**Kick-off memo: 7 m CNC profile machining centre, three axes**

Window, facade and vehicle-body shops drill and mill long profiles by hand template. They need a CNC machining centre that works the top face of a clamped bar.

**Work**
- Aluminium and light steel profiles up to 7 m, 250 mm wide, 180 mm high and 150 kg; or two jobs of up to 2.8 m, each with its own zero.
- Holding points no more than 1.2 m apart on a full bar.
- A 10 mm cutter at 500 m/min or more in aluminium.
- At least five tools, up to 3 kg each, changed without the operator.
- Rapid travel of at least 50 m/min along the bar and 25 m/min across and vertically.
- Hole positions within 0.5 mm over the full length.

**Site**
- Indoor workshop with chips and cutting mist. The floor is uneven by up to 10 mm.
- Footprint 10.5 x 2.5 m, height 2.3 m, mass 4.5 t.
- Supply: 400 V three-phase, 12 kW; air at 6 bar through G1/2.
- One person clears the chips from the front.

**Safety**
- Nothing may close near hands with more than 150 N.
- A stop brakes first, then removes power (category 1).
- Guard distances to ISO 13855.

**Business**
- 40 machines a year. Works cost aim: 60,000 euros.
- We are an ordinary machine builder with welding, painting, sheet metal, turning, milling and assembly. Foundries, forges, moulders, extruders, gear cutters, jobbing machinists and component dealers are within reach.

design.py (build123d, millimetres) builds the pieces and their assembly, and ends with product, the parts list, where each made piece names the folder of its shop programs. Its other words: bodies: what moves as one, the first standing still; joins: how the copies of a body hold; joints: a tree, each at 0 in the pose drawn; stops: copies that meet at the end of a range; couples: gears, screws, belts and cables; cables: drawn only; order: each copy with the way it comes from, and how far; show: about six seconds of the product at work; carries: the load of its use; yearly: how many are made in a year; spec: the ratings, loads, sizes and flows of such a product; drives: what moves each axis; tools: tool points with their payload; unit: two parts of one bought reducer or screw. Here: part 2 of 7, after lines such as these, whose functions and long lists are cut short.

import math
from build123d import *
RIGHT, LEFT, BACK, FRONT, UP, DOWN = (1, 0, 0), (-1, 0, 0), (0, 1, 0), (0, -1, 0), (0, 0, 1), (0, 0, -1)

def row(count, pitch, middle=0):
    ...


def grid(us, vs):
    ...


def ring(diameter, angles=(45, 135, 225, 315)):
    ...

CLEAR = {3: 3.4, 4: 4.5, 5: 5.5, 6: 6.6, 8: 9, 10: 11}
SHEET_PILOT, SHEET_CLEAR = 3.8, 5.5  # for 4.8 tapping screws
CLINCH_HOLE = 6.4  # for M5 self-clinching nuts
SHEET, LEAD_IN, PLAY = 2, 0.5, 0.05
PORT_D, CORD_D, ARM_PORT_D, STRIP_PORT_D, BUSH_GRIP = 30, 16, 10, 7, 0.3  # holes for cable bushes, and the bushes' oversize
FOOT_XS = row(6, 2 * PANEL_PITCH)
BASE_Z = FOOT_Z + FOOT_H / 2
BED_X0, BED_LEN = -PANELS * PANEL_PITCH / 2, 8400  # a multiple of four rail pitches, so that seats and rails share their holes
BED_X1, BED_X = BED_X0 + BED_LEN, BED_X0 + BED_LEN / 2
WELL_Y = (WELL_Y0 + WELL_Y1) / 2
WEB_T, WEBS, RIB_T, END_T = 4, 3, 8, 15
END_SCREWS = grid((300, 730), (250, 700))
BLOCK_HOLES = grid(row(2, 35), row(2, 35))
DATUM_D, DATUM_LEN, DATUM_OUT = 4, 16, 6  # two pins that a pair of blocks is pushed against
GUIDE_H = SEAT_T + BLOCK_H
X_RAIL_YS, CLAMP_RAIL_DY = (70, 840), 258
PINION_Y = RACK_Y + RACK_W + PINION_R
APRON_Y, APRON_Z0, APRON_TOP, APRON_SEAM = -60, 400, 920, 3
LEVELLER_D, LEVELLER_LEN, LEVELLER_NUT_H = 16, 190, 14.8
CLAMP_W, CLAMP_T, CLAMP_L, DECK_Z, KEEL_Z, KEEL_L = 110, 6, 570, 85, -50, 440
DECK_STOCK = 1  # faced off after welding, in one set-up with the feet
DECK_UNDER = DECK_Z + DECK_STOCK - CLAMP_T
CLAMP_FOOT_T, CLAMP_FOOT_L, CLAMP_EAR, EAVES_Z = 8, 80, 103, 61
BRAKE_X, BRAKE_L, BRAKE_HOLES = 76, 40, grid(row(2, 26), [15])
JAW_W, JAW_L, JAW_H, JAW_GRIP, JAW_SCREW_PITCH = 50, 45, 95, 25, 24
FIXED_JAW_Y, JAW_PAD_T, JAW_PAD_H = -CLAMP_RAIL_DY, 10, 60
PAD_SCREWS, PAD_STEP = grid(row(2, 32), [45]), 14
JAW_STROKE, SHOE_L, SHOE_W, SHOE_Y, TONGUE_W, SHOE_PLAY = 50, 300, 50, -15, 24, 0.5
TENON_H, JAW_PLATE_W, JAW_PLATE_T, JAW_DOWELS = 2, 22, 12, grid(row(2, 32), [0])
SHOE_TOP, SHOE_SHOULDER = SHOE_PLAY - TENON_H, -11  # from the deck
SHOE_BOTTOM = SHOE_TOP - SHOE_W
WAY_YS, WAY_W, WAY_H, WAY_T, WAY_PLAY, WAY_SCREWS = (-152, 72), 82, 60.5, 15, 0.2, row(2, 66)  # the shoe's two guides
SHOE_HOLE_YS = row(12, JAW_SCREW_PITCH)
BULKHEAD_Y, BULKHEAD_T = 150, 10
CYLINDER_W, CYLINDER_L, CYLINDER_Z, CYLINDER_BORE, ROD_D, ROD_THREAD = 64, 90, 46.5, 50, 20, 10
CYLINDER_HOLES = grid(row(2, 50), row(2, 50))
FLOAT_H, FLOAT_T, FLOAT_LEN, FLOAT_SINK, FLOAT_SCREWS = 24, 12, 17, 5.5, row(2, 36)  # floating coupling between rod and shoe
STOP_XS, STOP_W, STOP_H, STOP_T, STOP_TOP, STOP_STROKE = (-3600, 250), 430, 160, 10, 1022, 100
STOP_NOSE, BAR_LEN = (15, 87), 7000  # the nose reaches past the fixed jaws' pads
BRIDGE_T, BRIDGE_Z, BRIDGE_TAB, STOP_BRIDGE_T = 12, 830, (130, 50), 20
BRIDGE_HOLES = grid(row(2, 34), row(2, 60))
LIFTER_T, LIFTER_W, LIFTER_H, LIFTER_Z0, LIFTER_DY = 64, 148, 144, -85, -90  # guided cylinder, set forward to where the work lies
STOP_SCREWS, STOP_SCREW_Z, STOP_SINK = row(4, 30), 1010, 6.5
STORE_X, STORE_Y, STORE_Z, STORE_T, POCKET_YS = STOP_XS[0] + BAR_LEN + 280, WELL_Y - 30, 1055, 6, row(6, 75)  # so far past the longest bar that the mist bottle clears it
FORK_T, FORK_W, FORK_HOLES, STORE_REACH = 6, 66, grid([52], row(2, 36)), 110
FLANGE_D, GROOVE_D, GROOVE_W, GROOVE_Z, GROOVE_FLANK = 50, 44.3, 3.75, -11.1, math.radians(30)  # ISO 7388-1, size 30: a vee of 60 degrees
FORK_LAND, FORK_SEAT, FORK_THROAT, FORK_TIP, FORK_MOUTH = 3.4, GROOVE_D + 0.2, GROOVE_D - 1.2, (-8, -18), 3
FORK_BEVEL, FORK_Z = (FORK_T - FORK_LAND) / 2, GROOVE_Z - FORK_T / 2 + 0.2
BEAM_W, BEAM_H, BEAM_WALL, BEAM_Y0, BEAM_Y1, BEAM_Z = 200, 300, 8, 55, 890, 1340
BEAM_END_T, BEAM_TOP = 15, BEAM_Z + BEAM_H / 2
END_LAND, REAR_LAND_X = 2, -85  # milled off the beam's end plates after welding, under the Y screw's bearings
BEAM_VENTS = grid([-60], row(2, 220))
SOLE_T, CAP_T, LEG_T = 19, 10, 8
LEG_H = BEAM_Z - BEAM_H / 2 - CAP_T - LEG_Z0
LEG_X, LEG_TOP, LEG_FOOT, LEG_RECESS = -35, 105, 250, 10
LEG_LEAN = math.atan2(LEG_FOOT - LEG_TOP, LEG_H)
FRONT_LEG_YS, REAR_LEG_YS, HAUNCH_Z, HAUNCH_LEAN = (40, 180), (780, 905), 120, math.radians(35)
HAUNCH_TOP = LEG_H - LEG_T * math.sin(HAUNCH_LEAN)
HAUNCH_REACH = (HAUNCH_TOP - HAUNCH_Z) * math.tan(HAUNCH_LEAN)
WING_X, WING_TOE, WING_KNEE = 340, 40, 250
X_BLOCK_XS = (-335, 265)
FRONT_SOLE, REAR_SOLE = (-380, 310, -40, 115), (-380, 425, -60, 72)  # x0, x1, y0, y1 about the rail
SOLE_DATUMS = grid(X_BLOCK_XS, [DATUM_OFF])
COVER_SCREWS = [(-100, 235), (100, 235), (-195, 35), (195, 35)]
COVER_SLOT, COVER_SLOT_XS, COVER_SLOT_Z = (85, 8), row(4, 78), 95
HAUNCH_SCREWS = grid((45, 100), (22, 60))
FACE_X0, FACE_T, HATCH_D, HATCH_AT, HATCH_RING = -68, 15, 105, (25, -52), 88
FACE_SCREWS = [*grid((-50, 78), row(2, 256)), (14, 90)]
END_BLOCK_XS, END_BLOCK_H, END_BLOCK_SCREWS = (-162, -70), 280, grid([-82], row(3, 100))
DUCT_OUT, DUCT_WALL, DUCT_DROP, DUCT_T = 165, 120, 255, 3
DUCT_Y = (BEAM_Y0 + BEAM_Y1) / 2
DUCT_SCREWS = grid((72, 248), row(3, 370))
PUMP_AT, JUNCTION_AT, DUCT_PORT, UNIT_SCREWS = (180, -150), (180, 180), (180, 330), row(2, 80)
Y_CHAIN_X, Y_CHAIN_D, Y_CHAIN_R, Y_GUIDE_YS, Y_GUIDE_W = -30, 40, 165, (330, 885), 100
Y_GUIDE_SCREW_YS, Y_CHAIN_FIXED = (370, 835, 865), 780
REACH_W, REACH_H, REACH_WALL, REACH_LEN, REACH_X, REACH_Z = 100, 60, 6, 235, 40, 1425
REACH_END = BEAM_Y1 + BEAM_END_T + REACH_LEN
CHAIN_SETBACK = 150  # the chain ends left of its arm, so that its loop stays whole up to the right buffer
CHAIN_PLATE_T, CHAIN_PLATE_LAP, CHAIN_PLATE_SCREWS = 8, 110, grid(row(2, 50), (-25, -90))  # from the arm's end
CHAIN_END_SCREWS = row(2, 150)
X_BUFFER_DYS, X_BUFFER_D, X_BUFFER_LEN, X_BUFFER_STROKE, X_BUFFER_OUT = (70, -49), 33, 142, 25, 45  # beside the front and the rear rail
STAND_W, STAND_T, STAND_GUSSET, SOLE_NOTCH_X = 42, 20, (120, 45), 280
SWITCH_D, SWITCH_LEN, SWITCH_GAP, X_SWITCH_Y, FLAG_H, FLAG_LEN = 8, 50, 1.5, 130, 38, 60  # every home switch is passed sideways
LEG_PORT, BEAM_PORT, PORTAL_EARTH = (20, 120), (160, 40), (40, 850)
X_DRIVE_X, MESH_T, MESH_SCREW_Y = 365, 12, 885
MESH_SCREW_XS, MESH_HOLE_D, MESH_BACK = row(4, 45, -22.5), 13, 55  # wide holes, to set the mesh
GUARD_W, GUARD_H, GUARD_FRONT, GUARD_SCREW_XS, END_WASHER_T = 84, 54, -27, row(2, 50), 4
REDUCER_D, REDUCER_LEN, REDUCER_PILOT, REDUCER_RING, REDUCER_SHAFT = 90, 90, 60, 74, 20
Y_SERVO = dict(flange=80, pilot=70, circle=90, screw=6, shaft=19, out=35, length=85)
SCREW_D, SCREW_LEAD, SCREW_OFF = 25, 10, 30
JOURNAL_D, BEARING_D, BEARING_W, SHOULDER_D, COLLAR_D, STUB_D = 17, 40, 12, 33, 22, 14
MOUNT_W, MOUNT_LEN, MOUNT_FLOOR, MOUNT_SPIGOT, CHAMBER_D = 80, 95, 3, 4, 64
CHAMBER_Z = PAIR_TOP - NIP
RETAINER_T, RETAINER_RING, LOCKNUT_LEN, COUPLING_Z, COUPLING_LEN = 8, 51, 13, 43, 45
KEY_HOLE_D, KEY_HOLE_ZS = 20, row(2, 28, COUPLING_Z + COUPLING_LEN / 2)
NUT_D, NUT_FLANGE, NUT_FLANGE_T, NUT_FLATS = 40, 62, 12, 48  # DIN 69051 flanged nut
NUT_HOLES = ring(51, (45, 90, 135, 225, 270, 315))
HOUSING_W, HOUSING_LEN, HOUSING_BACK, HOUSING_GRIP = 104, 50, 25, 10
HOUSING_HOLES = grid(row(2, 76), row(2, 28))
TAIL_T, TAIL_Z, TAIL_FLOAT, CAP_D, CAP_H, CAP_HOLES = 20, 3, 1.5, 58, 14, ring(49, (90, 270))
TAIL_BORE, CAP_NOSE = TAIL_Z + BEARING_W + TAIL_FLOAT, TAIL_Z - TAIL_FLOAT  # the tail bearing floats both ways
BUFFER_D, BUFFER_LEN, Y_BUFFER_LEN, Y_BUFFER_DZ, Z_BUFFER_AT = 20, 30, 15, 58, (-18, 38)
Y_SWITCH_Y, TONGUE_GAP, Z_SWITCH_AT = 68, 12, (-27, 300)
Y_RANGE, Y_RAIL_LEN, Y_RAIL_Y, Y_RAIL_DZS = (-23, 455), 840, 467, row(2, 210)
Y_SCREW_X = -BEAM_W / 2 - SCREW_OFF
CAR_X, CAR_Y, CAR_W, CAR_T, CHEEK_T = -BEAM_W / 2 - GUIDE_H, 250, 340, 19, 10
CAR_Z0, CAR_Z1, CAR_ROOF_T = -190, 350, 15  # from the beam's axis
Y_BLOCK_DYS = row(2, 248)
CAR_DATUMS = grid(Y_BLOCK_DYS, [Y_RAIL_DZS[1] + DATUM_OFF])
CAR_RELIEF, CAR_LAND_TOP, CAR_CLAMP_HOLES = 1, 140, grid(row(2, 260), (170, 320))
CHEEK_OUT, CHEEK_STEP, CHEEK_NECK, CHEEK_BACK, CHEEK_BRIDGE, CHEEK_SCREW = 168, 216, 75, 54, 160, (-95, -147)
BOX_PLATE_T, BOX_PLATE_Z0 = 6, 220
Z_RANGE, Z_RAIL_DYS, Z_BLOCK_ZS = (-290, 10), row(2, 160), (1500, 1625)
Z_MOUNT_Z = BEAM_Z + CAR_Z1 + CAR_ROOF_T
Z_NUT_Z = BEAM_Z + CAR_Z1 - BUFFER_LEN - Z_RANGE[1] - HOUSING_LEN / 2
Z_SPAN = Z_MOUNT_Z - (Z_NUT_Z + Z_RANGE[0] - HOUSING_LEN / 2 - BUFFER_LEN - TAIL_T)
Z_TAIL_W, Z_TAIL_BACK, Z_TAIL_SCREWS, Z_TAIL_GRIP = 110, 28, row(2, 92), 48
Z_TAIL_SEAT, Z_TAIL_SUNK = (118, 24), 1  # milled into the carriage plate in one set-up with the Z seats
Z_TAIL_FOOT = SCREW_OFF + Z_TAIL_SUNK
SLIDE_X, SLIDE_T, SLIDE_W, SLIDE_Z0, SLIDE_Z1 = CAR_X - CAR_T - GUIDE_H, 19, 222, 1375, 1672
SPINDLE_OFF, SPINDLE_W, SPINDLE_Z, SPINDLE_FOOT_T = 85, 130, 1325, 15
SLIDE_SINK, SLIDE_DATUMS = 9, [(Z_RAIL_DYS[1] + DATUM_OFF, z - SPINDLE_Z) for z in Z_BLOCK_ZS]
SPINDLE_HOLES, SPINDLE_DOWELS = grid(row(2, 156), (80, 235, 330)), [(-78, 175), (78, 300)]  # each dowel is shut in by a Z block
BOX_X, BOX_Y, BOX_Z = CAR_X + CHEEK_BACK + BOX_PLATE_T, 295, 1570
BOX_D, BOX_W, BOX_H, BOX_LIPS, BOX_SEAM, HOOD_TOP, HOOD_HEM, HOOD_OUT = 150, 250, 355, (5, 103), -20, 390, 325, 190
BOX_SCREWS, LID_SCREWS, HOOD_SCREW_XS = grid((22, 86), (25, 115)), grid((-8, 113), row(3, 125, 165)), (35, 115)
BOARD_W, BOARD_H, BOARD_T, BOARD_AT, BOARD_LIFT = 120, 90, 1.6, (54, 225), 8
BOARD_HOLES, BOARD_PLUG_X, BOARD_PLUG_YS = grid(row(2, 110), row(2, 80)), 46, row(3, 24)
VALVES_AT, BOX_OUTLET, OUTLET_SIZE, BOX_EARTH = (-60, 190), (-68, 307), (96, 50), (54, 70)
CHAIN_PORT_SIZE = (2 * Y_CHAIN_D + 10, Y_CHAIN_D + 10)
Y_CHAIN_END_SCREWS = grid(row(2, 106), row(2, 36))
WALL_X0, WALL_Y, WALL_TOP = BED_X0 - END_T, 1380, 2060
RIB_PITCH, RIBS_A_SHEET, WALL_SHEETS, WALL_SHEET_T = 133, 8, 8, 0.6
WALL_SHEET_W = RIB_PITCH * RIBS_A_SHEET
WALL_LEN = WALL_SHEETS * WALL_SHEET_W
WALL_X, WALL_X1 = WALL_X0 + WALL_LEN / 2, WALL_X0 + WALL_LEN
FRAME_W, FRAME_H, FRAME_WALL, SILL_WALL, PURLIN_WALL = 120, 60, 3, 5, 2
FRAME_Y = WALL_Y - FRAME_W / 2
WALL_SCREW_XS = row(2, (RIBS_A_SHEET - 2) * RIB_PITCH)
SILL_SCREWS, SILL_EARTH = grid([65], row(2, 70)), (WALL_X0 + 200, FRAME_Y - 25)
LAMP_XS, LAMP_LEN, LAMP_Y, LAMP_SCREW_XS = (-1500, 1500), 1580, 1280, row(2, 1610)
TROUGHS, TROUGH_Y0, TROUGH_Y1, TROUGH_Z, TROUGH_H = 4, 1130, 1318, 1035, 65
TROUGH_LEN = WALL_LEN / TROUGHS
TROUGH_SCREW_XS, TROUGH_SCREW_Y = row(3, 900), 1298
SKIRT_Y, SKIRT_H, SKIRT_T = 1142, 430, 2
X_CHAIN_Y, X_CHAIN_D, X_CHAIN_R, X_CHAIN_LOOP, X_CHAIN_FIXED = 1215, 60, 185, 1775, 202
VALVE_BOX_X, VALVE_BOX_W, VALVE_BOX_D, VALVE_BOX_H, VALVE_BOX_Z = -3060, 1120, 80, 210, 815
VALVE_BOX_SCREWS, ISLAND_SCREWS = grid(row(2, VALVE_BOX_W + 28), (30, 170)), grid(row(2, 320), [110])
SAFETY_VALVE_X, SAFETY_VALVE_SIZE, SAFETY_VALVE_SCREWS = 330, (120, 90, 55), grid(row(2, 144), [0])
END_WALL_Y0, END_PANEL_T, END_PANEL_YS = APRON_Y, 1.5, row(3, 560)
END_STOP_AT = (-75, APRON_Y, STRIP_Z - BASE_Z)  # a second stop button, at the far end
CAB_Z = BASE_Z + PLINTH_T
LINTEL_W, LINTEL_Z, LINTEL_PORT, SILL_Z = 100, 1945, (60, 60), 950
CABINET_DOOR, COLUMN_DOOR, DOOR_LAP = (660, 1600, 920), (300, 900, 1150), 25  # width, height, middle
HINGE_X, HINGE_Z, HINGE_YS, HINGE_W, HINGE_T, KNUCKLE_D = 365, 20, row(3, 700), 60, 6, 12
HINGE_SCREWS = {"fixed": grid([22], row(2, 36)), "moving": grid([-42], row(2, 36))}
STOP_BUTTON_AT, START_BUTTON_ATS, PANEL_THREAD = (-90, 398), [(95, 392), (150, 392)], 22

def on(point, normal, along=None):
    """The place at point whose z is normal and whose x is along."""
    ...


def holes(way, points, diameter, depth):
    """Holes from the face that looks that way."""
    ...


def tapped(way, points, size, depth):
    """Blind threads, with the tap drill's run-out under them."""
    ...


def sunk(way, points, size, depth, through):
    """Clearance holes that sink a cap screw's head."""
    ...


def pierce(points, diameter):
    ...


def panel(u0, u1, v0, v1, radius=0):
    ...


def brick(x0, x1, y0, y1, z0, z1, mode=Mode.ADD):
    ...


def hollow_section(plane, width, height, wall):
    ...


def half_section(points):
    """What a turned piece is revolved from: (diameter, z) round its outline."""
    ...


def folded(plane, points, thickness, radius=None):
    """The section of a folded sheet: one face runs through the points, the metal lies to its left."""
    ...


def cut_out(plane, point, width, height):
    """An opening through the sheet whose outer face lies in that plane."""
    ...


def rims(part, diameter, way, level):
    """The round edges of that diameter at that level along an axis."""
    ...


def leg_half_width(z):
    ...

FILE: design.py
# ---------------------------------------------------------------- Clamps, zero stops, tool rack

def make_clamp_body(faced=True):
    """Deck and right side in one fold; the ends of the slot in the deck end the jaw's stroke."""
    half, ends, top = CLAMP_W / 2, CLAMP_L / 2, DECK_Z + DECK_STOCK
    with BuildPart() as body:
        extrude(folded(Plane.XZ, [(half, KEEL_Z), (half, top), (-half, top)], CLAMP_T, 8), ends, both=True)
        with BuildSketch(Plane.YZ):
            for s in (-1, 1):
                Polygon((s * ends, EAVES_Z), (s * KEEL_L / 2, KEEL_Z), (s * ends, KEEL_Z), align=None)
        extrude(amount=half, both=True, mode=Mode.SUBTRACT)
        with BuildSketch(Plane.XY.offset(top)):
            with Locations((0, SHOE_Y - JAW_STROKE / 2)):
                Rectangle(TONGUE_W, SHOE_L + JAW_STROKE)
        extrude(amount=-CLAMP_T, mode=Mode.SUBTRACT)
        holes(UP, [(x, s * CLAMP_RAIL_DY + y, top) for s in (-1, 1) for x, y in BLOCK_HOLES], 11, CLAMP_T)
        holes(UP, [(0, y, top) for y in row(2, JAW_SCREW_PITCH, FIXED_JAW_Y)], CLEAR[8], CLAMP_T)
        holes(UP, [(x, FIXED_JAW_Y + y, top) for x, y in JAW_DOWELS], 6, CLAMP_T)
        holes(UP, [(x, y, top) for x, y in grid(WAY_SCREWS, WAY_YS)], 5, CLAMP_T)
        if faced:
            brick(-half, half, -ends, ends, DECK_Z, top, Mode.SUBTRACT)
    return body.part


def make_clamp_side():
    half = [(KEEL_L / 2, KEEL_Z), (CLAMP_L / 2, EAVES_Z), (CLAMP_L / 2, DECK_UNDER)]
    with BuildPart() as side:
        with BuildSketch(Plane.YZ):
            Polygon(*half, *[(-y, z) for y, z in half[::-1]], align=None)
        extrude(amount=CLAMP_T)
    return side.part


def make_clamp_foot():
    half, reach = CLAMP_W / 2 - CLAMP_T, CLAMP_L / 2 - CLAMP_RAIL_DY
    with BuildPart() as foot:
        with BuildSketch():
            panel(-half, half, -reach, CLAMP_FOOT_L - reach, 3)
            pierce(BLOCK_HOLES, CLEAR[6])
        extrude(amount=CLAMP_FOOT_T)
    return foot.part


def make_brake_foot():
    """The rear foot; its ear carries the rail brake and meets the next clamp."""
    half, reach = CLAMP_W / 2 - CLAMP_T, CLAMP_L / 2 - CLAMP_RAIL_DY
    with BuildPart() as foot:
        with BuildSketch():
            panel(-half, half, reach - CLAMP_FOOT_L, reach, 3)
            panel(0, CLAMP_EAR, 0, reach, 3)
            pierce([*BLOCK_HOLES, *((BRAKE_X + x, y) for x, y in BRAKE_HOLES)], CLEAR[6])
        extrude(amount=CLAMP_FOOT_T)
    return foot.part


def make_clamp_bulkhead():
    half = CLAMP_W / 2 - CLAMP_T
    with BuildPart() as bulkhead:
        with BuildSketch(Plane.XZ) as outline:
            panel(-half, half, -45, DECK_UNDER - CYLINDER_Z)
            chamfer(outline.vertices().group_by(Axis.Y)[-1], 8)
            pierce([(0, 0)], ROD_D + 2)
            pierce(CYLINDER_HOLES, 6)
        extrude(amount=-BULKHEAD_T)
    return bulkhead.part


def make_jaw_shoe():
    """Runs in two guides under the deck, with its tongue in the slot, clear of the work; six pairs of holes set the opening."""
    with BuildPart() as shoe:
        with BuildSketch(Plane.XZ):
            panel(-SHOE_W / 2, SHOE_W / 2, SHOE_BOTTOM, SHOE_SHOULDER)
            panel(SHOE_PLAY - TONGUE_W / 2, TONGUE_W / 2 - SHOE_PLAY, SHOE_SHOULDER, SHOE_TOP)
        extrude(amount=SHOE_L / 2, both=True)
        tapped(UP, [(0, y, SHOE_TOP) for y in SHOE_HOLE_YS], 8, 18)
        tapped(BACK, [(x, SHOE_L / 2, CYLINDER_Z - DECK_Z) for x in FLOAT_SCREWS], 5, 12)
    return shoe.part


def make_shoe_guide():
    """Wraps the shoe and takes the jaw's tilting moment; measured from the deck."""
    top, half = DECK_UNDER - DECK_Z, SHOE_W / 2 + WAY_PLAY
    with BuildPart() as guide:
        with BuildSketch(Plane.XZ):
            panel(-WAY_W / 2, WAY_W / 2, top - WAY_H, top)
            with Locations((0, (SHOE_BOTTOM + SHOE_SHOULDER) / 2)):
                Rectangle(2 * half, SHOE_SHOULDER - SHOE_BOTTOM + 2 * WAY_PLAY, mode=Mode.SUBTRACT)
            with Locations((0, top)):
                Rectangle(TONGUE_W + 2, 20, mode=Mode.SUBTRACT)
        extrude(amount=WAY_T / 2, both=True)
        holes(UP, [(x, 0, top) for x in WAY_SCREWS], CLEAR[5], WAY_H)
    return guide.part


def make_jaw_plate():
    """Takes the fixed jaw's screws under the deck."""
    with BuildPart() as plate:
        with BuildSketch():
            Rectangle(JAW_PLATE_W, JAW_L)
            pierce(grid([0], row(2, JAW_SCREW_PITCH)), 8)
        extrude(amount=-JAW_PLATE_T)
    return plate.part


def make_jaw(tenon):
    """Its pad has three heights."""
    with BuildPart() as jaw:
        with BuildSketch():
            Rectangle(JAW_W, JAW_L)
        extrude(amount=JAW_H)
        if tenon:
            brick(SHOE_PLAY - TONGUE_W / 2, TONGUE_W / 2 - SHOE_PLAY, -JAW_L / 2, JAW_L / 2, -TENON_H, 0)
        else:
            with Locations(*[on((x, y, 0), DOWN) for x, y in JAW_DOWELS]):
                CounterBoreHole(5.8 / 2, 6.02 / 2, 13, 16)  # reamed to slip over the dowels
        sunk(UP, [(0, y, JAW_H) for y in row(2, JAW_SCREW_PITCH)], 8, JAW_H - JAW_GRIP, JAW_H + TENON_H)
        tapped(BACK, [(x, JAW_L / 2, z + dz) for x, z in PAD_SCREWS for dz in (-PAD_STEP, 0, PAD_STEP)], 5, 14)
    return jaw.part


def make_fixed_jaw():
    return make_jaw(tenon=False)


def make_moving_jaw():
    return make_jaw(tenon=True)


def make_jaw_pad():
    with BuildPart() as pad:
        with BuildSketch():
            RectangleRounded(JAW_W, JAW_PAD_H, 4)
        extrude(amount=JAW_PAD_T)
        sunk(UP, [(x, 0, JAW_PAD_T) for x, _ in PAD_SCREWS], 5, 6, JAW_PAD_T)
    return pad.part


def make_stop_plate():
    reach, drop = STOP_NOSE
    with BuildPart() as plate:
        with BuildSketch(Plane.YZ) as outline:
            panel(-STOP_W / 2, STOP_W / 2, -STOP_H, 0)
            panel(-STOP_W / 2 - reach, 0, -drop, 0)
            fillet(outline.vertices(), 5)
        extrude(amount=-STOP_T)
        sunk(RIGHT, [(0, LIFTER_DY + y, STOP_SCREW_Z - STOP_TOP) for y in STOP_SCREWS], 6, STOP_SINK, STOP_T)
    return plate.part


def make_tool_rack():
    top, half = STORE_Z + FORK_Z - BRIDGE_Z, POCKET_YS[-1] + FORK_W / 2
    offset, waist = WELL_Y - STORE_Y, BRIDGE_TAB[0] / 2
    with BuildPart() as rack:
        extrude(folded(Plane.XZ.offset(-offset), [(STORE_REACH - 38, top), (0, top), (0, -50)], STORE_T, 8), half, both=True)
        with BuildSketch(Plane.YZ):
            for s in (-1, 1):
                Polygon((offset + s * half, top - 50), (s * waist, 20), (s * waist, -50), (offset + s * half, -50), align=None)
        extrude(amount=STORE_T, mode=Mode.SUBTRACT)
        holes(RIGHT, [(STORE_T, y, z) for y, z in BRIDGE_HOLES], CLEAR[6], STORE_T)
        holes(UP, [(STORE_REACH - x, offset + pocket + y, top) for pocket in POCKET_YS for x, y in FORK_HOLES], 5, STORE_T)
    return rack.part


def make_tool_fork(bevelled=True):
    """Its two fingers spring over the root of the holder's groove; fingers and seat are bevelled to the groove's flanks."""
    throat, (knee, tip) = FORK_THROAT / 2, FORK_TIP
    with BuildPart() as fork:
        with BuildSketch():
            panel(tip, 66, -FORK_W / 2, FORK_W / 2, 4)
            pierce(FORK_HOLES, CLEAR[5])
        extrude(amount=FORK_T)
        with BuildSketch() as way:
            Circle(FORK_SEAT / 2)
            flare = throat + 2 * FORK_MOUTH
            Polygon((0, throat), (knee, throat), (2 * tip - knee, flare), (2 * tip - knee, -flare), (knee, -throat), (0, -throat), align=None)
        if bevelled:
            with BuildPart(mode=Mode.SUBTRACT):
                extrude(way.sketch, FORK_T)
                for z, rise in ((FORK_BEVEL, -FORK_BEVEL), (FORK_T - FORK_BEVEL, FORK_BEVEL)):
                    extrude(way.sketch.moved(Pos(0, 0, z)), rise, taper=math.degrees(GROOVE_FLANK) - 90)
        else:
            extrude(way.sketch, FORK_T, mode=Mode.SUBTRACT)
        with BuildSketch():
            with Locations((25, 0)):
                SlotOverall(34, 20)
        extrude(amount=FORK_T, mode=Mode.SUBTRACT)
    return fork.part


# ---------------------------------------------------------------- Portal

def make_sole(outline, buffer_y, bores):
    """Notched at its right end, where it meets a buffer; bores are (places, diameter)."""
    side = math.copysign(1, buffer_y)
    with BuildPart() as sole:
        with BuildSketch() as plate:
            panel(*outline)
            with Locations((SOLE_NOTCH_X + 100, buffer_y + side * (50 - STAND_W / 2 - 3))):
                Rectangle(200, 100, mode=Mode.SUBTRACT)
            fillet(plate.vertices(), 3)
            pierce([(at + x, y) for at in X_BLOCK_XS for x, y in BLOCK_HOLES], CLEAR[6])
            for places, diameter in bores:
                pierce(places, diameter)
        extrude(amount=SOLE_T)
    return sole.part


def make_front_sole():
    return make_sole(FRONT_SOLE, X_BUFFER_DYS[0], [([(LEG_X, X_SWITCH_Y - X_RAIL_YS[0])], SWITCH_D), ([(LEG_PORT[0], LEG_PORT[1] - X_RAIL_YS[0])], PORT_D)])


def make_rear_sole():
    return make_sole(REAR_SOLE, X_BUFFER_DYS[1], [([(X_DRIVE_X + x, MESH_SCREW_Y - X_RAIL_YS[1]) for x in MESH_SCREW_XS], MESH_HOLE_D), (SOLE_DATUMS, DATUM_D)])


LEG_OUTLINE = [(-LEG_FOOT, 0), (LEG_FOOT, 0), (LEG_TOP, LEG_H), (-LEG_TOP, LEG_H)]
LEG_SIDE_LEN = (LEG_H - 4) / math.cos(LEG_LEAN)


def make_leg_face():
    with BuildPart() as face:
        with BuildSketch(Plane.XZ):
            Polygon(*LEG_OUTLINE, align=None)
            with BuildSketch(mode=Mode.SUBTRACT) as opening:
                Polygon((-165, 45), (165, 45), (75, 235), (-75, 235), align=None)
                fillet(opening.vertices(), 20)
            pierce(COVER_SCREWS, 6)
        extrude(amount=-LEG_T)
    return face.part


def make_leg_back():
    with BuildPart() as back:
        with BuildSketch(Plane.XZ):
            Polygon(*LEG_OUTLINE, align=None)
        extrude(amount=LEG_T)
    return back.part


def make_leg_side():
    with BuildPart() as side:
        with BuildSketch():
            panel(LEG_T, FRONT_LEG_YS[1] - FRONT_LEG_YS[0] - LEG_T, 0, LEG_SIDE_LEN)
        extrude(amount=LEG_T / 2, both=True)
    return side.part


def make_leg_cover():
    low, high = 8, LEG_H - 12
    with BuildPart() as cover:
        with BuildSketch(Plane.XZ) as outline:
            Polygon((-leg_half_width(low), low), (leg_half_width(low), low), (leg_half_width(high), high), (-leg_half_width(high), high), align=None)
            fillet(outline.vertices(), 6)
            pierce(COVER_SCREWS, CLEAR[6])
            with Locations(*grid(COVER_SLOT_XS, [COVER_SLOT_Z])):
                SlotOverall(*COVER_SLOT, rotation=90, mode=Mode.SUBTRACT)
        extrude(amount=SHEET)
    return cover.part


def make_haunch():
    """The rear leg's front plate: upright at its foot, then leaning out under the beam."""
    knee, length = leg_half_width(HAUNCH_Z), HAUNCH_REACH / math.sin(HAUNCH_LEAN)
    slope = Plane((0, 0, HAUNCH_Z), x_dir=RIGHT, z_dir=(0, -math.cos(HAUNCH_LEAN), -math.sin(HAUNCH_LEAN)))
    with BuildPart() as haunch:
        extrude(folded(Plane.YZ, [(-HAUNCH_REACH, HAUNCH_TOP), (0, HAUNCH_Z), (0, 0)], LEG_T, 12), knee, both=True)
        with BuildSketch(Plane.XZ):
            Polygon((-LEG_FOOT, 0), (LEG_FOOT, 0), (knee, HAUNCH_Z - 10), (-knee, HAUNCH_Z - 10), align=None)
        extrude(amount=-LEG_T)
        with BuildSketch(slope):
            for s in (-1, 1):
                Polygon((s * knee, 10), (s * knee, length), (s * (LEG_TOP + 2), length), align=None)
        extrude(amount=-LEG_T, mode=Mode.SUBTRACT)
    return haunch.part


def make_haunch_side():
    depth, knee = REAR_LEG_YS[1] - REAR_LEG_YS[0], (HAUNCH_Z + 4) / math.cos(LEG_LEAN)
    reach = (LEG_SIDE_LEN - knee) * math.cos(LEG_LEAN) * math.tan(HAUNCH_LEAN)
    with BuildPart() as side:
        with BuildSketch():
            Polygon((LEG_T, 0), (depth - LEG_T, 0), (depth - LEG_T, LEG_SIDE_LEN), (LEG_T - reach, LEG_SIDE_LEN), (LEG_T, knee), align=None)
            pierce(HAUNCH_SCREWS, 6)
        extrude(amount=LEG_T / 2, both=True)
    return side.part


def make_wing():
    """The rear leg's back plate, which spreads to the right to carry the X drive."""
    shoulder = BEAM_W / 2 - LEG_X
    with BuildPart() as wing:
        with BuildSketch(Plane.XZ):
            Polygon((-LEG_FOOT, 0), (WING_X, 0), (WING_X, WING_TOE), (shoulder, WING_KNEE), (shoulder, LEG_H), (-LEG_TOP, LEG_H), align=None)
            pierce([(0, 140)], 90)
        extrude(amount=LEG_T)
    return wing.part


def make_leg_cap(depth, port=None):
    with BuildPart() as cap:
        with BuildSketch():
            panel(LEG_X - LEG_TOP - 5, BEAM_W / 2, -depth, 0, 5)
            if port:
                pierce([port], PORT_D)
        extrude(amount=CAP_T)
    return cap.part


def make_front_cap():
    return make_leg_cap(FRONT_LEG_YS[1] - FRONT_LEG_YS[0], (LEG_PORT[0], LEG_PORT[1] - FRONT_LEG_YS[1]))


def make_rear_cap():
    return make_leg_cap(REAR_LEG_YS[1] - REAR_LEG_YS[0] + round(HAUNCH_REACH) + 6)


def make_portal_beam():
    with BuildPart() as beam:
        extrude(hollow_section(Plane.XZ, BEAM_W, BEAM_H, BEAM_WALL), (BEAM_Y1 - BEAM_Y0) / 2, both=True)
        holes(UP, [(x, y, BEAM_H / 2) for x, y in DUCT_SCREWS if x < BEAM_W / 2], 5, BEAM_WALL)
        holes(UP, [(x, y - DUCT_Y, BEAM_H / 2) for x, y in (*grid([Y_CHAIN_X], Y_GUIDE_SCREW_YS), PORTAL_EARTH)], 5, BEAM_WALL)
        holes(LEFT, [(-BEAM_W / 2, Y_SWITCH_Y - DUCT_Y, -Y_BUFFER_DZ)], SWITCH_D, BEAM_WALL)
        holes(DOWN, [(LEG_PORT[0], LEG_PORT[1] - DUCT_Y, -BEAM_H / 2)], PORT_D, BEAM_WALL)
        holes(RIGHT, [(BEAM_W / 2, BEAM_PORT[0] - DUCT_Y, BEAM_PORT[1])], PORT_D, BEAM_WALL)
    return beam.part


def make_beam_front():
    with BuildPart() as plate:
        with BuildSketch(Plane.XZ):
            RectangleRounded(BEAM_W, BEAM_H, 8)
            pierce([HATCH_AT], 70)
            pierce([*FACE_SCREWS, *END_BLOCK_SCREWS], 8)
        extrude(amount=BEAM_END_T)
        brick(-BEAM_W / 2, FACE_X0, -BEAM_END_T, END_LAND - BEAM_END_T, -BEAM_H / 2, BEAM_H / 2, Mode.SUBTRACT)
    return plate.part


def make_beam_rear():
    with BuildPart() as plate:
        with BuildSketch(Plane.XZ):
            panel(Y_SCREW_X - MOUNT_W / 2 - 5, BEAM_W / 2, -BEAM_H / 2, BEAM_H / 2, 8)
            pierce([(Y_SCREW_X, 0)], BEARING_D)
            pierce([(Y_SCREW_X + x, z) for x, z in ring(RETAINER_RING)], 5)
            pierce([(Y_SCREW_X, Y_BUFFER_DZ)], 6)
            pierce([(REACH_X, REACH_Z - BEAM_Z)], 30)
            pierce(BEAM_VENTS, 7)
        extrude(amount=-BEAM_END_T)
        brick(-BEAM_W, REAR_LAND_X, BEAM_END_T - END_LAND, BEAM_END_T, -BEAM_H / 2, BEAM_H / 2, Mode.SUBTRACT)
        chamfer(rims(plate, BEARING_D, BACK, BEAM_END_T - END_LAND), LEAD_IN)
    return plate.part


def make_beam_face():
    with BuildPart() as face:
        with BuildSketch(Plane.XZ):
            panel(FACE_X0, BEAM_W / 2, -BEAM_H / 2 - 5, BEAM_H / 2 + 5, 6)
            pierce([HATCH_AT], 70)
            pierce([(HATCH_AT[0] + x, HATCH_AT[1] + z) for x, z in ring(HATCH_RING, (90, 210, 330))], 4)
        extrude(amount=FACE_T)
        sunk(FRONT, [(x, -FACE_T, z) for x, z in FACE_SCREWS], 8, 8.5, FACE_T)
    return face.part


def make_hatch():
    with BuildPart() as hatch:
        revolve(half_section([(0, -3), (68, -3), (69, -2.5), (69, 0), (HATCH_D, 0), (HATCH_D, 4), (HATCH_D - 4, 6), (0, 6)]))
        holes(UP, [(x, y, 6) for x, y in ring(HATCH_RING, (90, 210, 330))], CLEAR[4], 6)
    return hatch.part


def make_duct():
    with BuildPart() as duct:
        extrude(folded(Plane.XZ, [(DUCT_T, -DUCT_DROP - 27), (DUCT_T, -DUCT_DROP), (DUCT_OUT, -DUCT_WALL), (DUCT_OUT, 0), (DUCT_OUT - 32, 0)], DUCT_T), (BEAM_Y1 - BEAM_Y0) / 2 - DUCT_T, both=True)
        holes(UP, [(x - BEAM_W / 2, y, 0) for x, y in DUCT_SCREWS if x > BEAM_W / 2], CLINCH_HOLE, DUCT_T)
    return duct.part


def make_duct_end():
    with BuildPart() as end:
        with BuildSketch(Plane.XZ):
            Polygon((0, -DUCT_DROP - 3), (DUCT_OUT, -DUCT_WALL), (DUCT_OUT, 0), (0, 0), align=None)
        extrude(amount=DUCT_T / 2, both=True)
    return end.part


def make_duct_lid():
    half = (BEAM_Y1 - BEAM_Y0) / 2
    with BuildPart() as lid:
        with BuildSketch():
            panel(60, BEAM_W / 2 + DUCT_OUT, -half, half, 3)
            pierce([*DUCT_SCREWS, *((x, y + dy) for x, y in (PUMP_AT, JUNCTION_AT) for dy in UNIT_SCREWS)], CLEAR[5])
            pierce([DUCT_PORT], PORT_D)
        extrude(amount=SHEET)
    return lid.part


def make_chain_guide():
    half = Y_GUIDE_W / 2
    with BuildPart() as guide:
        extrude(folded(Plane.XZ, [(-half, 60), (-half, 0), (half, 0), (half, 16)], SHEET), Y_GUIDE_YS[0] - Y_GUIDE_YS[1])
        holes(UP, [(0, y - Y_GUIDE_YS[0], SHEET) for y in Y_GUIDE_SCREW_YS], CLEAR[5], SHEET)
    return guide.part


def make_chain_arm():
    with BuildPart() as arm:
        extrude(hollow_section(Plane.XZ, REACH_W, REACH_H, REACH_WALL), -REACH_LEN)
        holes(UP, [(x, REACH_LEN + y, REACH_H / 2) for x, y in CHAIN_PLATE_SCREWS], 6, REACH_WALL)
    return arm.part


def make_chain_plate():
    """It carries the chain's end, and is cut away on the right, where the loop comes up to it."""
    half, lane = REACH_W / 2, X_CHAIN_Y - REACH_END
    left, right, (near, far) = -CHAIN_SETBACK - 30, 50 - CHAIN_SETBACK, row(2, 190, lane)
    with BuildPart() as plate:
        with BuildSketch() as outline:
            Polygon((half, -CHAIN_PLATE_LAP), (half, 0), (-half, 0), (right, far), (left, far), (left, near), (left / 2, -CHAIN_PLATE_LAP), align=None)
            fillet(outline.vertices(), 10)
            pierce(CHAIN_PLATE_SCREWS, CLEAR[6])
            pierce([(-CHAIN_SETBACK, lane + y) for y in CHAIN_END_SCREWS], 6)
        extrude(amount=CHAIN_PLATE_T)
    return plate.part


def make_mesh_plate():
    reach = MESH_SCREW_Y - PINION_Y
    with BuildPart() as plate:
        with BuildSketch():
            panel(MESH_SCREW_XS[0] - 15, MESH_SCREW_XS[-1] + 15, reach - 15, MESH_BACK, 10)
            pierce([(0, 0)], REDUCER_PILOT)
            pierce([(x, reach) for x in MESH_SCREW_XS], 10)
        extrude(amount=-MESH_T)
        sunk(DOWN, [(x, y, -MESH_T) for x, y in ring(REDUCER_RING)], 6, 6.5, MESH_T)
        tapped(BACK, [(x, MESH_BACK, -MESH_T / 2) for x in GUARD_SCREW_XS], 5, 12)
        chamfer(rims(plate, REDUCER_PILOT, UP, 0), LEAD_IN)
    return plate.part


def make_pinion_guard():
    """Open only toward the rack."""
    half, back, top = GUARD_W / 2, MESH_BACK + SHEET, -MESH_T - 1
    with BuildPart() as guard:
        extrude(folded(Plane.YZ, [(GUARD_FRONT, -GUARD_H), (back, -GUARD_H), (back, 0)], SHEET), half - 5, both=True)
        extrude(folded(Plane.XZ.offset(-GUARD_FRONT), [(-half, top), (-half, -GUARD_H), (half, -GUARD_H), (half, top)], SHEET), GUARD_FRONT + 5 - back)
        holes(BACK, [(x, back, -MESH_T / 2) for x in GUARD_SCREW_XS], CLEAR[5], SHEET)
    return guard.part


# ---------------------------------------------------------------- Ball screw drives

def make_motor_bracket():
    """Holds the screw's bearing pair, hides the coupling and centres the motor."""
    pilot, spigot, c = Y_SERVO["pilot"], BEARING_D - 0.03, LEAD_IN
    with BuildPart() as bracket:
        with BuildSketch():
            Rectangle(MOUNT_W, MOUNT_W)
        extrude(amount=MOUNT_LEN)
        revolve(half_section([(0, 0), (spigot, 0), (spigot, c - MOUNT_SPIGOT), (spigot - 2 * c, -MOUNT_SPIGOT), (0, -MOUNT_SPIGOT)]))
        revolve(half_section([(0, -MOUNT_SPIGOT), (SHOULDER_D, -MOUNT_SPIGOT), (SHOULDER_D, MOUNT_FLOOR), (BEARING_D, MOUNT_FLOOR), (BEARING_D, CHAMBER_Z - c), (BEARING_D + 2 * c, CHAMBER_Z),
                              (CHAMBER_D, CHAMBER_Z), (CHAMBER_D, MOUNT_LEN - 4), (pilot, MOUNT_LEN - 4), (pilot, MOUNT_LEN - c), (pilot + 2 * c, MOUNT_LEN), (0, MOUNT_LEN)]), mode=Mode.SUBTRACT)
        holes(DOWN, [(x, y, 0) for x, y in ring(RETAINER_RING)], CLEAR[5], CHAMBER_Z)
        tapped(UP, [(x, y, MOUNT_LEN) for x, y in ring(Y_SERVO["circle"])], 6, 16)
        holes(BACK, [(0, MOUNT_W / 2, z) for z in KEY_HOLE_ZS], KEY_HOLE_D, 14)
    return bracket.part


def make_retainer():
    outside = CHAMBER_D - 1
    with BuildPart() as retainer:
        revolve(half_section([(SHOULDER_D, 0), (outside - 1, 0), (outside, LEAD_IN), (outside, RETAINER_T), (SHOULDER_D, RETAINER_T)]))
        holes(UP, [(x, y, RETAINER_T) for x, y in ring(RETAINER_RING)], CLEAR[5], RETAINER_T)
    return retainer.part


def make_nut_housing():
    with BuildPart() as housing:
        with BuildSketch():
            panel(-HOUSING_BACK, SCREW_OFF, -HOUSING_W / 2, HOUSING_W / 2)
            pierce([(0, 0)], NUT_D)
        extrude(amount=HOUSING_LEN / 2, both=True)
        tapped(DOWN, [(x, y, -HOUSING_LEN / 2) for x, y in NUT_HOLES], 6, 15)
        tapped(RIGHT, [(SCREW_OFF, y, z) for y, z in HOUSING_HOLES], 8, 18)
        chamfer(rims(housing, NUT_D, UP, -HOUSING_LEN / 2), LEAD_IN)
    return housing.part


def tail_seat(block):
    """The floating bearing's seat and its cap's threads, from the underside of a block."""
    holes(DOWN, [(0, 0, 0)], BEARING_D, TAIL_BORE)
    holes(DOWN, [(0, 0, 0)], SHOULDER_D, TAIL_T)
    tapped(DOWN, [(x, y, 0) for x, y in CAP_HOLES], 4, 13)
    chamfer(rims(block, BEARING_D, UP, 0), LEAD_IN)


def make_y_tail_block():
    with BuildPart() as block:
        with BuildSketch():
            panel(Y_SCREW_X - END_BLOCK_XS[1], Y_SCREW_X - END_BLOCK_XS[0], -END_BLOCK_H / 2, END_BLOCK_H / 2, 4)
            pierce([(0, Y_BUFFER_DZ)], 6)
        extrude(amount=TAIL_T)
        tail_seat(block)
        sunk(DOWN, [(Y_SCREW_X - x, z, 0) for x, z in END_BLOCK_SCREWS], 8, 8.5, TAIL_T)
    return block.part


def make_z_tail_block():
    with BuildPart() as block:
        with BuildSketch():
            panel(-Z_TAIL_FOOT, Z_TAIL_BACK, -Z_TAIL_W / 2, Z_TAIL_W / 2)
        extrude(amount=TAIL_T)
        tail_seat(block)
        tapped(UP, [(*Z_BUFFER_AT, TAIL_T)], 6, 12)
        sunk(RIGHT, [(Z_TAIL_BACK, y, TAIL_T / 2) for y in Z_TAIL_SCREWS], 6, Z_TAIL_FOOT + Z_TAIL_BACK - Z_TAIL_GRIP, Z_TAIL_FOOT + Z_TAIL_BACK)
    return block.part


def make_bearing_cap():
    spigot = BEARING_D - 0.2
    with BuildPart() as cap:
        revolve(half_section([(0, -3), (SHOULDER_D, -3), (SHOULDER_D, CAP_NOSE), (spigot - 0.6, CAP_NOSE), (spigot, CAP_NOSE - 0.3), (spigot, 0), (CAP_D, 0), (CAP_D, 2 - CAP_H), (CAP_D - 4, -CAP_H), (0, -CAP_H)]))
        holes(DOWN, [(x, y, -CAP_H) for x, y in CAP_HOLES], CLEAR[4], CAP_H)
    return cap.part


# ---------------------------------------------------------------- Carriage and slide

Z_TAIL_DZ = Z_MOUNT_Z - Z_SPAN + TAIL_T / 2 - BEAM_Z


def make_carriage_plate(seat=True):
    half = CAR_W / 2 - CHEEK_T
    with BuildPart() as plate:
        with BuildSketch(Plane.YZ):
            panel(-half, half, CAR_Z0, CAR_Z1)
            pierce([(dy + y, dz + z) for dy in Y_BLOCK_DYS for dz in Y_RAIL_DZS for y, z in BLOCK_HOLES], CLEAR[6])
            pierce([(y, Z_TAIL_DZ) for y in Z_TAIL_SCREWS], 6)
            pierce(CAR_DATUMS, DATUM_D)
        extrude(amount=-CAR_T)
        if seat:
            with BuildSketch(Plane.YZ.offset(-CAR_T)):
                with Locations((0, Z_TAIL_DZ)):
                    RectangleRounded(*Z_TAIL_SEAT, 6)
            extrude(amount=Z_TAIL_SUNK, mode=Mode.SUBTRACT)
        brick(0, CAR_RELIEF, -half, half, CAR_LAND_TOP, CAR_Z1)
        holes(LEFT, [(-CAR_T, y, z) for y, z in CAR_CLAMP_HOLES], CLEAR[8], CAR_T + CAR_RELIEF)
        holes(LEFT, [(-CAR_T, *Z_SWITCH_AT)], SWITCH_D, CAR_T + CAR_RELIEF)
        sunk(LEFT, [(-CAR_T, y, z) for z, y in HOUSING_HOLES], 8, CAR_T - HOUSING_GRIP, CAR_T)
    return plate.part


def make_cheek():
    """Its two tongues reach between the Y rails, to the buffers and the home switch."""
    top, reach = CAR_Z1 + CAR_ROOF_T, GUIDE_H - TONGUE_GAP
    with BuildPart() as cheek:
        with BuildSketch(Plane.XZ):
            Polygon((15 - CHEEK_OUT, CAR_Z0), (0, CAR_Z0), (0, CHEEK_BRIDGE), (CHEEK_BACK, CHEEK_BRIDGE), (CHEEK_BACK, top), (-CHEEK_NECK, top),
                    (-CHEEK_NECK, CHEEK_STEP), (-CHEEK_OUT, CHEEK_STEP), (-CHEEK_OUT, CAR_Z0 + 15), align=None)
            for z in (-Y_BUFFER_DZ, Y_BUFFER_DZ):
                panel(-10, reach, z - 14, z + 14, 5)
            pierce([CHEEK_SCREW], 6)
        extrude(amount=CHEEK_T / 2, both=True)
    return cheek.part


def make_carriage_roof():
    half = CAR_W / 2 - CHEEK_T
    with BuildPart() as roof:
        with BuildSketch():
            panel(-SCREW_OFF - CAR_T, MOUNT_W / 2 + 2, -half, half)
            pierce([(0, 0)], BEARING_D)
            pierce(ring(RETAINER_RING), 5)
            pierce([Z_BUFFER_AT], 6)
        extrude(amount=-CAR_ROOF_T)
        chamfer(rims(roof, BEARING_D, UP, 0), LEAD_IN)
    return roof.part


def make_box_plate():
    dy, dz = BOX_Y - CAR_Y, BOX_Z - BEAM_Z - BOX_PLATE_Z0
    with BuildPart() as plate:
        with BuildSketch(Plane.YZ):
            panel(-CAR_W / 2, CAR_W / 2, 0, CAR_Z1 + CAR_ROOF_T - BOX_PLATE_Z0, 4)
            pierce([(dy + y, dz + z) for y, z in BOX_SCREWS], 6)
            pierce([(dy + BOX_EARTH[0], dz + BOX_EARTH[1])], 5)
        extrude(amount=-BOX_PLATE_T)
    return plate.part

def make_slide_plate():
    """Measured up from the spindle's gauge plane."""
    with BuildPart() as plate:
        with BuildSketch(Plane.YZ):
            panel(-SLIDE_W / 2, SLIDE_W / 2, SLIDE_Z0 - SPINDLE_Z, SLIDE_Z1 - SPINDLE_Z, 8)
            pierce(SPINDLE_HOLES, 8)
            pierce(SLIDE_DATUMS, DATUM_D)
        extrude(amount=-SLIDE_T)
        sunk(LEFT, [(-SLIDE_T, dy + y, at - SPINDLE_Z + z) for dy in Z_RAIL_DYS for at in Z_BLOCK_ZS for y, z in BLOCK_HOLES], 6, SLIDE_SINK, SLIDE_T)
        sunk(LEFT, [(-SLIDE_T, y, Z_NUT_Z - SPINDLE_Z + z) for y, z in HOUSING_HOLES], 8, SLIDE_T - HOUSING_GRIP, SLIDE_T)
        holes(LEFT, [(-SLIDE_T, y, z) for y, z in SPINDLE_DOWELS], 6, SLIDE_T)
    return plate.part


Y_CHAIN_Z = BEAM_TOP + 5 + Y_CHAIN_D / 2
BOX_PORT = (Y_CHAIN_X - BOX_X, Y_CHAIN_Z + 2 * Y_CHAIN_R - BOX_Z)


def make_head_box():
    half, (front_lip, rear_lip) = BOX_W / 2, BOX_LIPS
    with BuildPart() as box:
        extrude(folded(Plane.XY.offset(5), [(BOX_D, rear_lip), (BOX_D, half), (0, half), (0, -half), (BOX_D, -half), (BOX_D, front_lip)], SHEET), BOX_H - 5)
        extrude(folded(Plane.XZ, [(0, 40), (0, 0), (BOX_D - 3, 0)], SHEET), half - 5, both=True)
        cut_out(Plane.XZ.offset(half), BOX_PORT, *CHAIN_PORT_SIZE)
        holes(FRONT, [(BOX_PORT[0] + x, -half, BOX_PORT[1] + z) for x, z in Y_CHAIN_END_SCREWS], SHEET_PILOT, SHEET)
        cut_out(Plane.YZ, BOX_OUTLET, *OUTLET_SIZE)
        holes(LEFT, [(0, *BOX_EARTH)], CLEAR[5], SHEET)
        holes(LEFT, [(0, y, z) for y, z in BOX_SCREWS], CLEAR[6], SHEET)
        holes(LEFT, [(0, BOARD_AT[0] + y, BOARD_AT[1] + z) for z, y in BOARD_HOLES], 4.2, SHEET)
        holes(LEFT, [(0, VALVES_AT[0] + y, VALVES_AT[1]) for y in row(2, 50)], CLEAR[5], SHEET)
        holes(RIGHT, [(BOX_D, y, z) for y, z in LID_SCREWS], SHEET_PILOT, SHEET)
        for way, y in ((FRONT, -half), (BACK, half)):
            holes(way, [(x, y, HOOD_HEM + 15) for x in HOOD_SCREW_XS], SHEET_PILOT, SHEET)
    return box.part


def make_head_box_lid():
    with BuildPart() as lid:
        with BuildSketch(Plane.YZ):
            panel(BOX_SEAM, BOX_W / 2 - 2, 2, HOOD_HEM - 1, 3)
            pierce(LID_SCREWS, SHEET_CLEAR)
        extrude(amount=SHEET)
    return lid.part


def make_hood():
    """Roofs the junction box and the Z motor."""
    half, right, eaves = BOX_W / 2 + SHEET, BOX_D + SHEET, 35 - HOOD_OUT
    with BuildPart() as hood:
        extrude(folded(Plane.YZ.offset(eaves + 3), [(half, HOOD_HEM), (half, HOOD_TOP), (-half, HOOD_TOP), (-half, HOOD_HEM)], SHEET), right - eaves - 8)
        extrude(folded(Plane.XZ, [(right, HOOD_HEM), (right, HOOD_TOP), (eaves, HOOD_TOP), (-HOOD_OUT, HOOD_TOP - 35)], SHEET), half - 5, both=True)
        for y in (half, SHEET - half):
            with BuildSketch(Plane.XZ.offset(-y)):
                Polygon((eaves + 3, HOOD_HEM), (eaves + 3, HOOD_TOP - 12), (eaves - 9, HOOD_TOP - 12), (-HOOD_OUT, HOOD_TOP - 38), (-HOOD_OUT, HOOD_HEM), align=None)
            extrude(amount=SHEET)
        for way, y in ((FRONT, -half), (BACK, half)):
            holes(way, [(x, y, HOOD_HEM + 15) for x in HOOD_SCREW_XS], SHEET_CLEAR, SHEET)
    return hood.part


def make_head_board():
    with BuildPart() as board:
        with BuildSketch():
            Rectangle(BOARD_W, BOARD_H)
            pierce(BOARD_HOLES, 3.2)
        extrude(amount=BOARD_T)
    return board.part


# ---------------------------------------------------------------- Walls

def in_half(side, xs):
    """Those places that fall in one half of the wall, from that half's middle."""
    middle = WALL_X + side * WALL_LEN / 4
    return [x - middle for x in xs if abs(x - middle) < WALL_LEN / 4]


SHEET_XS = row(WALL_SHEETS, WALL_SHEET_W, WALL_X)
TROUGH_XS = row(TROUGHS, TROUGH_LEN, WALL_X)


def make_wall_beam(side, lamp):
    """A half of the sill, or with lamp a half of the top beam."""
    wall, screw = (PURLIN_WALL, SHEET_PILOT) if lamp else (SILL_WALL, 5)
    with BuildPart() as beam:
        extrude(hollow_section(Plane.YZ, FRAME_W, FRAME_H, wall), WALL_LEN / 4, both=True)
        holes(BACK, [(x, FRAME_W / 2, 0) for x in in_half(side, [at + dx for at in SHEET_XS for dx in WALL_SCREW_XS])], screw, wall)
        if lamp:
            holes(DOWN, [(x, LAMP_Y - FRAME_Y, -FRAME_H / 2) for x in in_half(side, [at + dx for at in LAMP_XS for dx in LAMP_SCREW_XS])], screw, wall)
        else:
            spots = [(x, y) for dx, y in SILL_SCREWS for x in in_half(side, [at + dx for at in FOOT_XS])]
            holes(DOWN, [(x, y, -FRAME_H / 2) for x, y in spots], CLEAR[8], wall)
            holes(UP, [(x, y, FRAME_H / 2) for x, y in spots], 16.5, wall)
            for x in in_half(side, SILL_EARTH[:1]):
                holes(UP, [(x, SILL_EARTH[1] - FRAME_Y, FRAME_H / 2)], 5, wall)
    return beam.part


def make_left_sill():
    return make_wall_beam(-1, lamp=False)


def make_right_sill():
    return make_wall_beam(1, lamp=False)


def make_left_top_beam():
    return make_wall_beam(-1, lamp=True)


def make_right_top_beam():
    return make_wall_beam(1, lamp=True)


def make_wall_post():
    with BuildPart() as post:
        extrude(hollow_section(Plane.XY, FRAME_H, FRAME_H, FRAME_WALL), WALL_TOP - BASE_Z - 2 * FRAME_H)
        holes(BACK, [(0, FRAME_H / 2, 60)], 6.5, FRAME_WALL)
    return post.part


GIRT_Y = WALL_Y - FRAME_H - FRAME_W / 2


def make_girt():
    with BuildPart() as girt:
        extrude(hollow_section(Plane.YZ, FRAME_W, FRAME_H, PURLIN_WALL), WALL_LEN / 4, both=True)
        holes(UP, [(at + x, TROUGH_SCREW_Y - GIRT_Y, FRAME_H / 2) for at in row(2, TROUGH_LEN) for x in TROUGH_SCREW_XS], SHEET_PILOT, PURLIN_WALL)
    return girt.part


def make_trough():
    width = TROUGH_Y1 - TROUGH_Y0
    with BuildPart() as trough:
        extrude(folded(Plane.YZ, [(0, TROUGH_H), (0, 0), (width, 0), (width, TROUGH_H)], SHEET), TROUGH_LEN / 2 - 0.5, both=True)
        holes(UP, [(x, TROUGH_SCREW_Y - TROUGH_Y0, SHEET) for x in TROUGH_SCREW_XS], CLEAR[6], SHEET)
    return trough.part


def make_skirt(pilots=()):
    with BuildPart() as skirt:
        extrude(folded(Plane.YZ, [(TROUGH_Y1 - SKIRT_Y, 0), (0, 0), (0, -SKIRT_H), (25, -SKIRT_H)], SKIRT_T), TROUGH_LEN / 2 - 0.5, both=True)
        holes(UP, [(x, TROUGH_SCREW_Y - SKIRT_Y, 0) for x in TROUGH_SCREW_XS], CLEAR[6] + 0.4, SKIRT_T)
        if pilots:
            holes(FRONT, pilots, SHEET_PILOT, SKIRT_T)
    return skirt.part


def make_valve_skirt():
    valve = [(SAFETY_VALVE_X + x, ISLAND_SCREWS[0][1]) for x, _ in SAFETY_VALVE_SCREWS]
    return make_skirt([(VALVE_BOX_X - TROUGH_XS[0] + x, 0, VALVE_BOX_Z - TROUGH_Z + z) for x, z in VALVE_BOX_SCREWS + ISLAND_SCREWS + valve])


def make_valve_box():
    half = VALVE_BOX_W / 2
    with BuildPart() as box:
        extrude(folded(Plane.XY, [(-half - 26, -SHEET), (-half, -SHEET), (-half, -VALVE_BOX_D), (half, -VALVE_BOX_D), (half, -SHEET), (half + 26, -SHEET)], SHEET), VALVE_BOX_H - 5)
        extrude(folded(Plane.YZ, [(-1, VALVE_BOX_H), (-VALVE_BOX_D, VALVE_BOX_H), (-VALVE_BOX_D, VALVE_BOX_H - 40)], SHEET), half - 5, both=True)
        holes(BACK, [(x, 0, z) for x, z in VALVE_BOX_SCREWS], SHEET_CLEAR, SHEET)
    return box.part


END_RAIL_LEN = WALL_Y - FRAME_W - END_WALL_Y0


def make_end_rail():
    with BuildPart() as rail:
        extrude(hollow_section(Plane.XZ, FRAME_H, FRAME_H, PURLIN_WALL), END_RAIL_LEN / 2, both=True)
        holes(RIGHT, [(FRAME_H / 2, y, 0) for y in END_PANEL_YS], SHEET_PILOT, PURLIN_WALL)
        holes(DOWN, [(0, (FRAME_H - END_RAIL_LEN) / 2, -FRAME_H / 2)], LEVELLER_D + 2, PURLIN_WALL)
    return rail.part


def make_end_panel():
    height = WALL_TOP - BASE_Z
    with BuildPart() as sheet:
        with BuildSketch(Plane.YZ):
            panel(-END_RAIL_LEN / 2, END_RAIL_LEN / 2 + FRAME_W, 0, height, 5)
            pierce(grid(END_PANEL_YS, (FRAME_H / 2, height - FRAME_H / 2)), SHEET_CLEAR)
        extrude(amount=END_PANEL_T)
    return sheet.part


def make_end_cover():
    """Closes the front between the last apron panel and the end of the bed."""
    reach = BED_X1 + END_T + BED_X0 - 3
    with BuildPart() as cover:
        extrude(folded(Plane.XY.offset(2), [(-reach, -1), (-reach, APRON_Y), (SHEET, APRON_Y), (SHEET, END_SCREWS[0][0] + 30)], SHEET), APRON_TOP - BASE_Z - 2)
        holes(RIGHT, [(SHEET, y, z - BASE_Z) for y, z in END_SCREWS[:2]], CLEAR[8], SHEET)
        holes(FRONT, [END_STOP_AT], PANEL_THREAD + 0.4, SHEET)
    return cover.part


# ---------------------------------------------------------------- Cabinet and console column

def door_screws(door):
    width, height, middle = door
    return grid(row(2, width + DOOR_LAP), row(3, height * 0.45, middle))


def hinge_screws(leaf):
    """From the middle of the cabinet's door."""
    return [(HINGE_X + x, hinge + y) for hinge in HINGE_YS for x, y in HINGE_SCREWS[leaf]]


def grille_screws(size):
    return grid([0], row(2, size[1] - 16))


LINTEL_AT = (-LINTEL_W / 2 - 4, LINTEL_Z - CAB_Z)
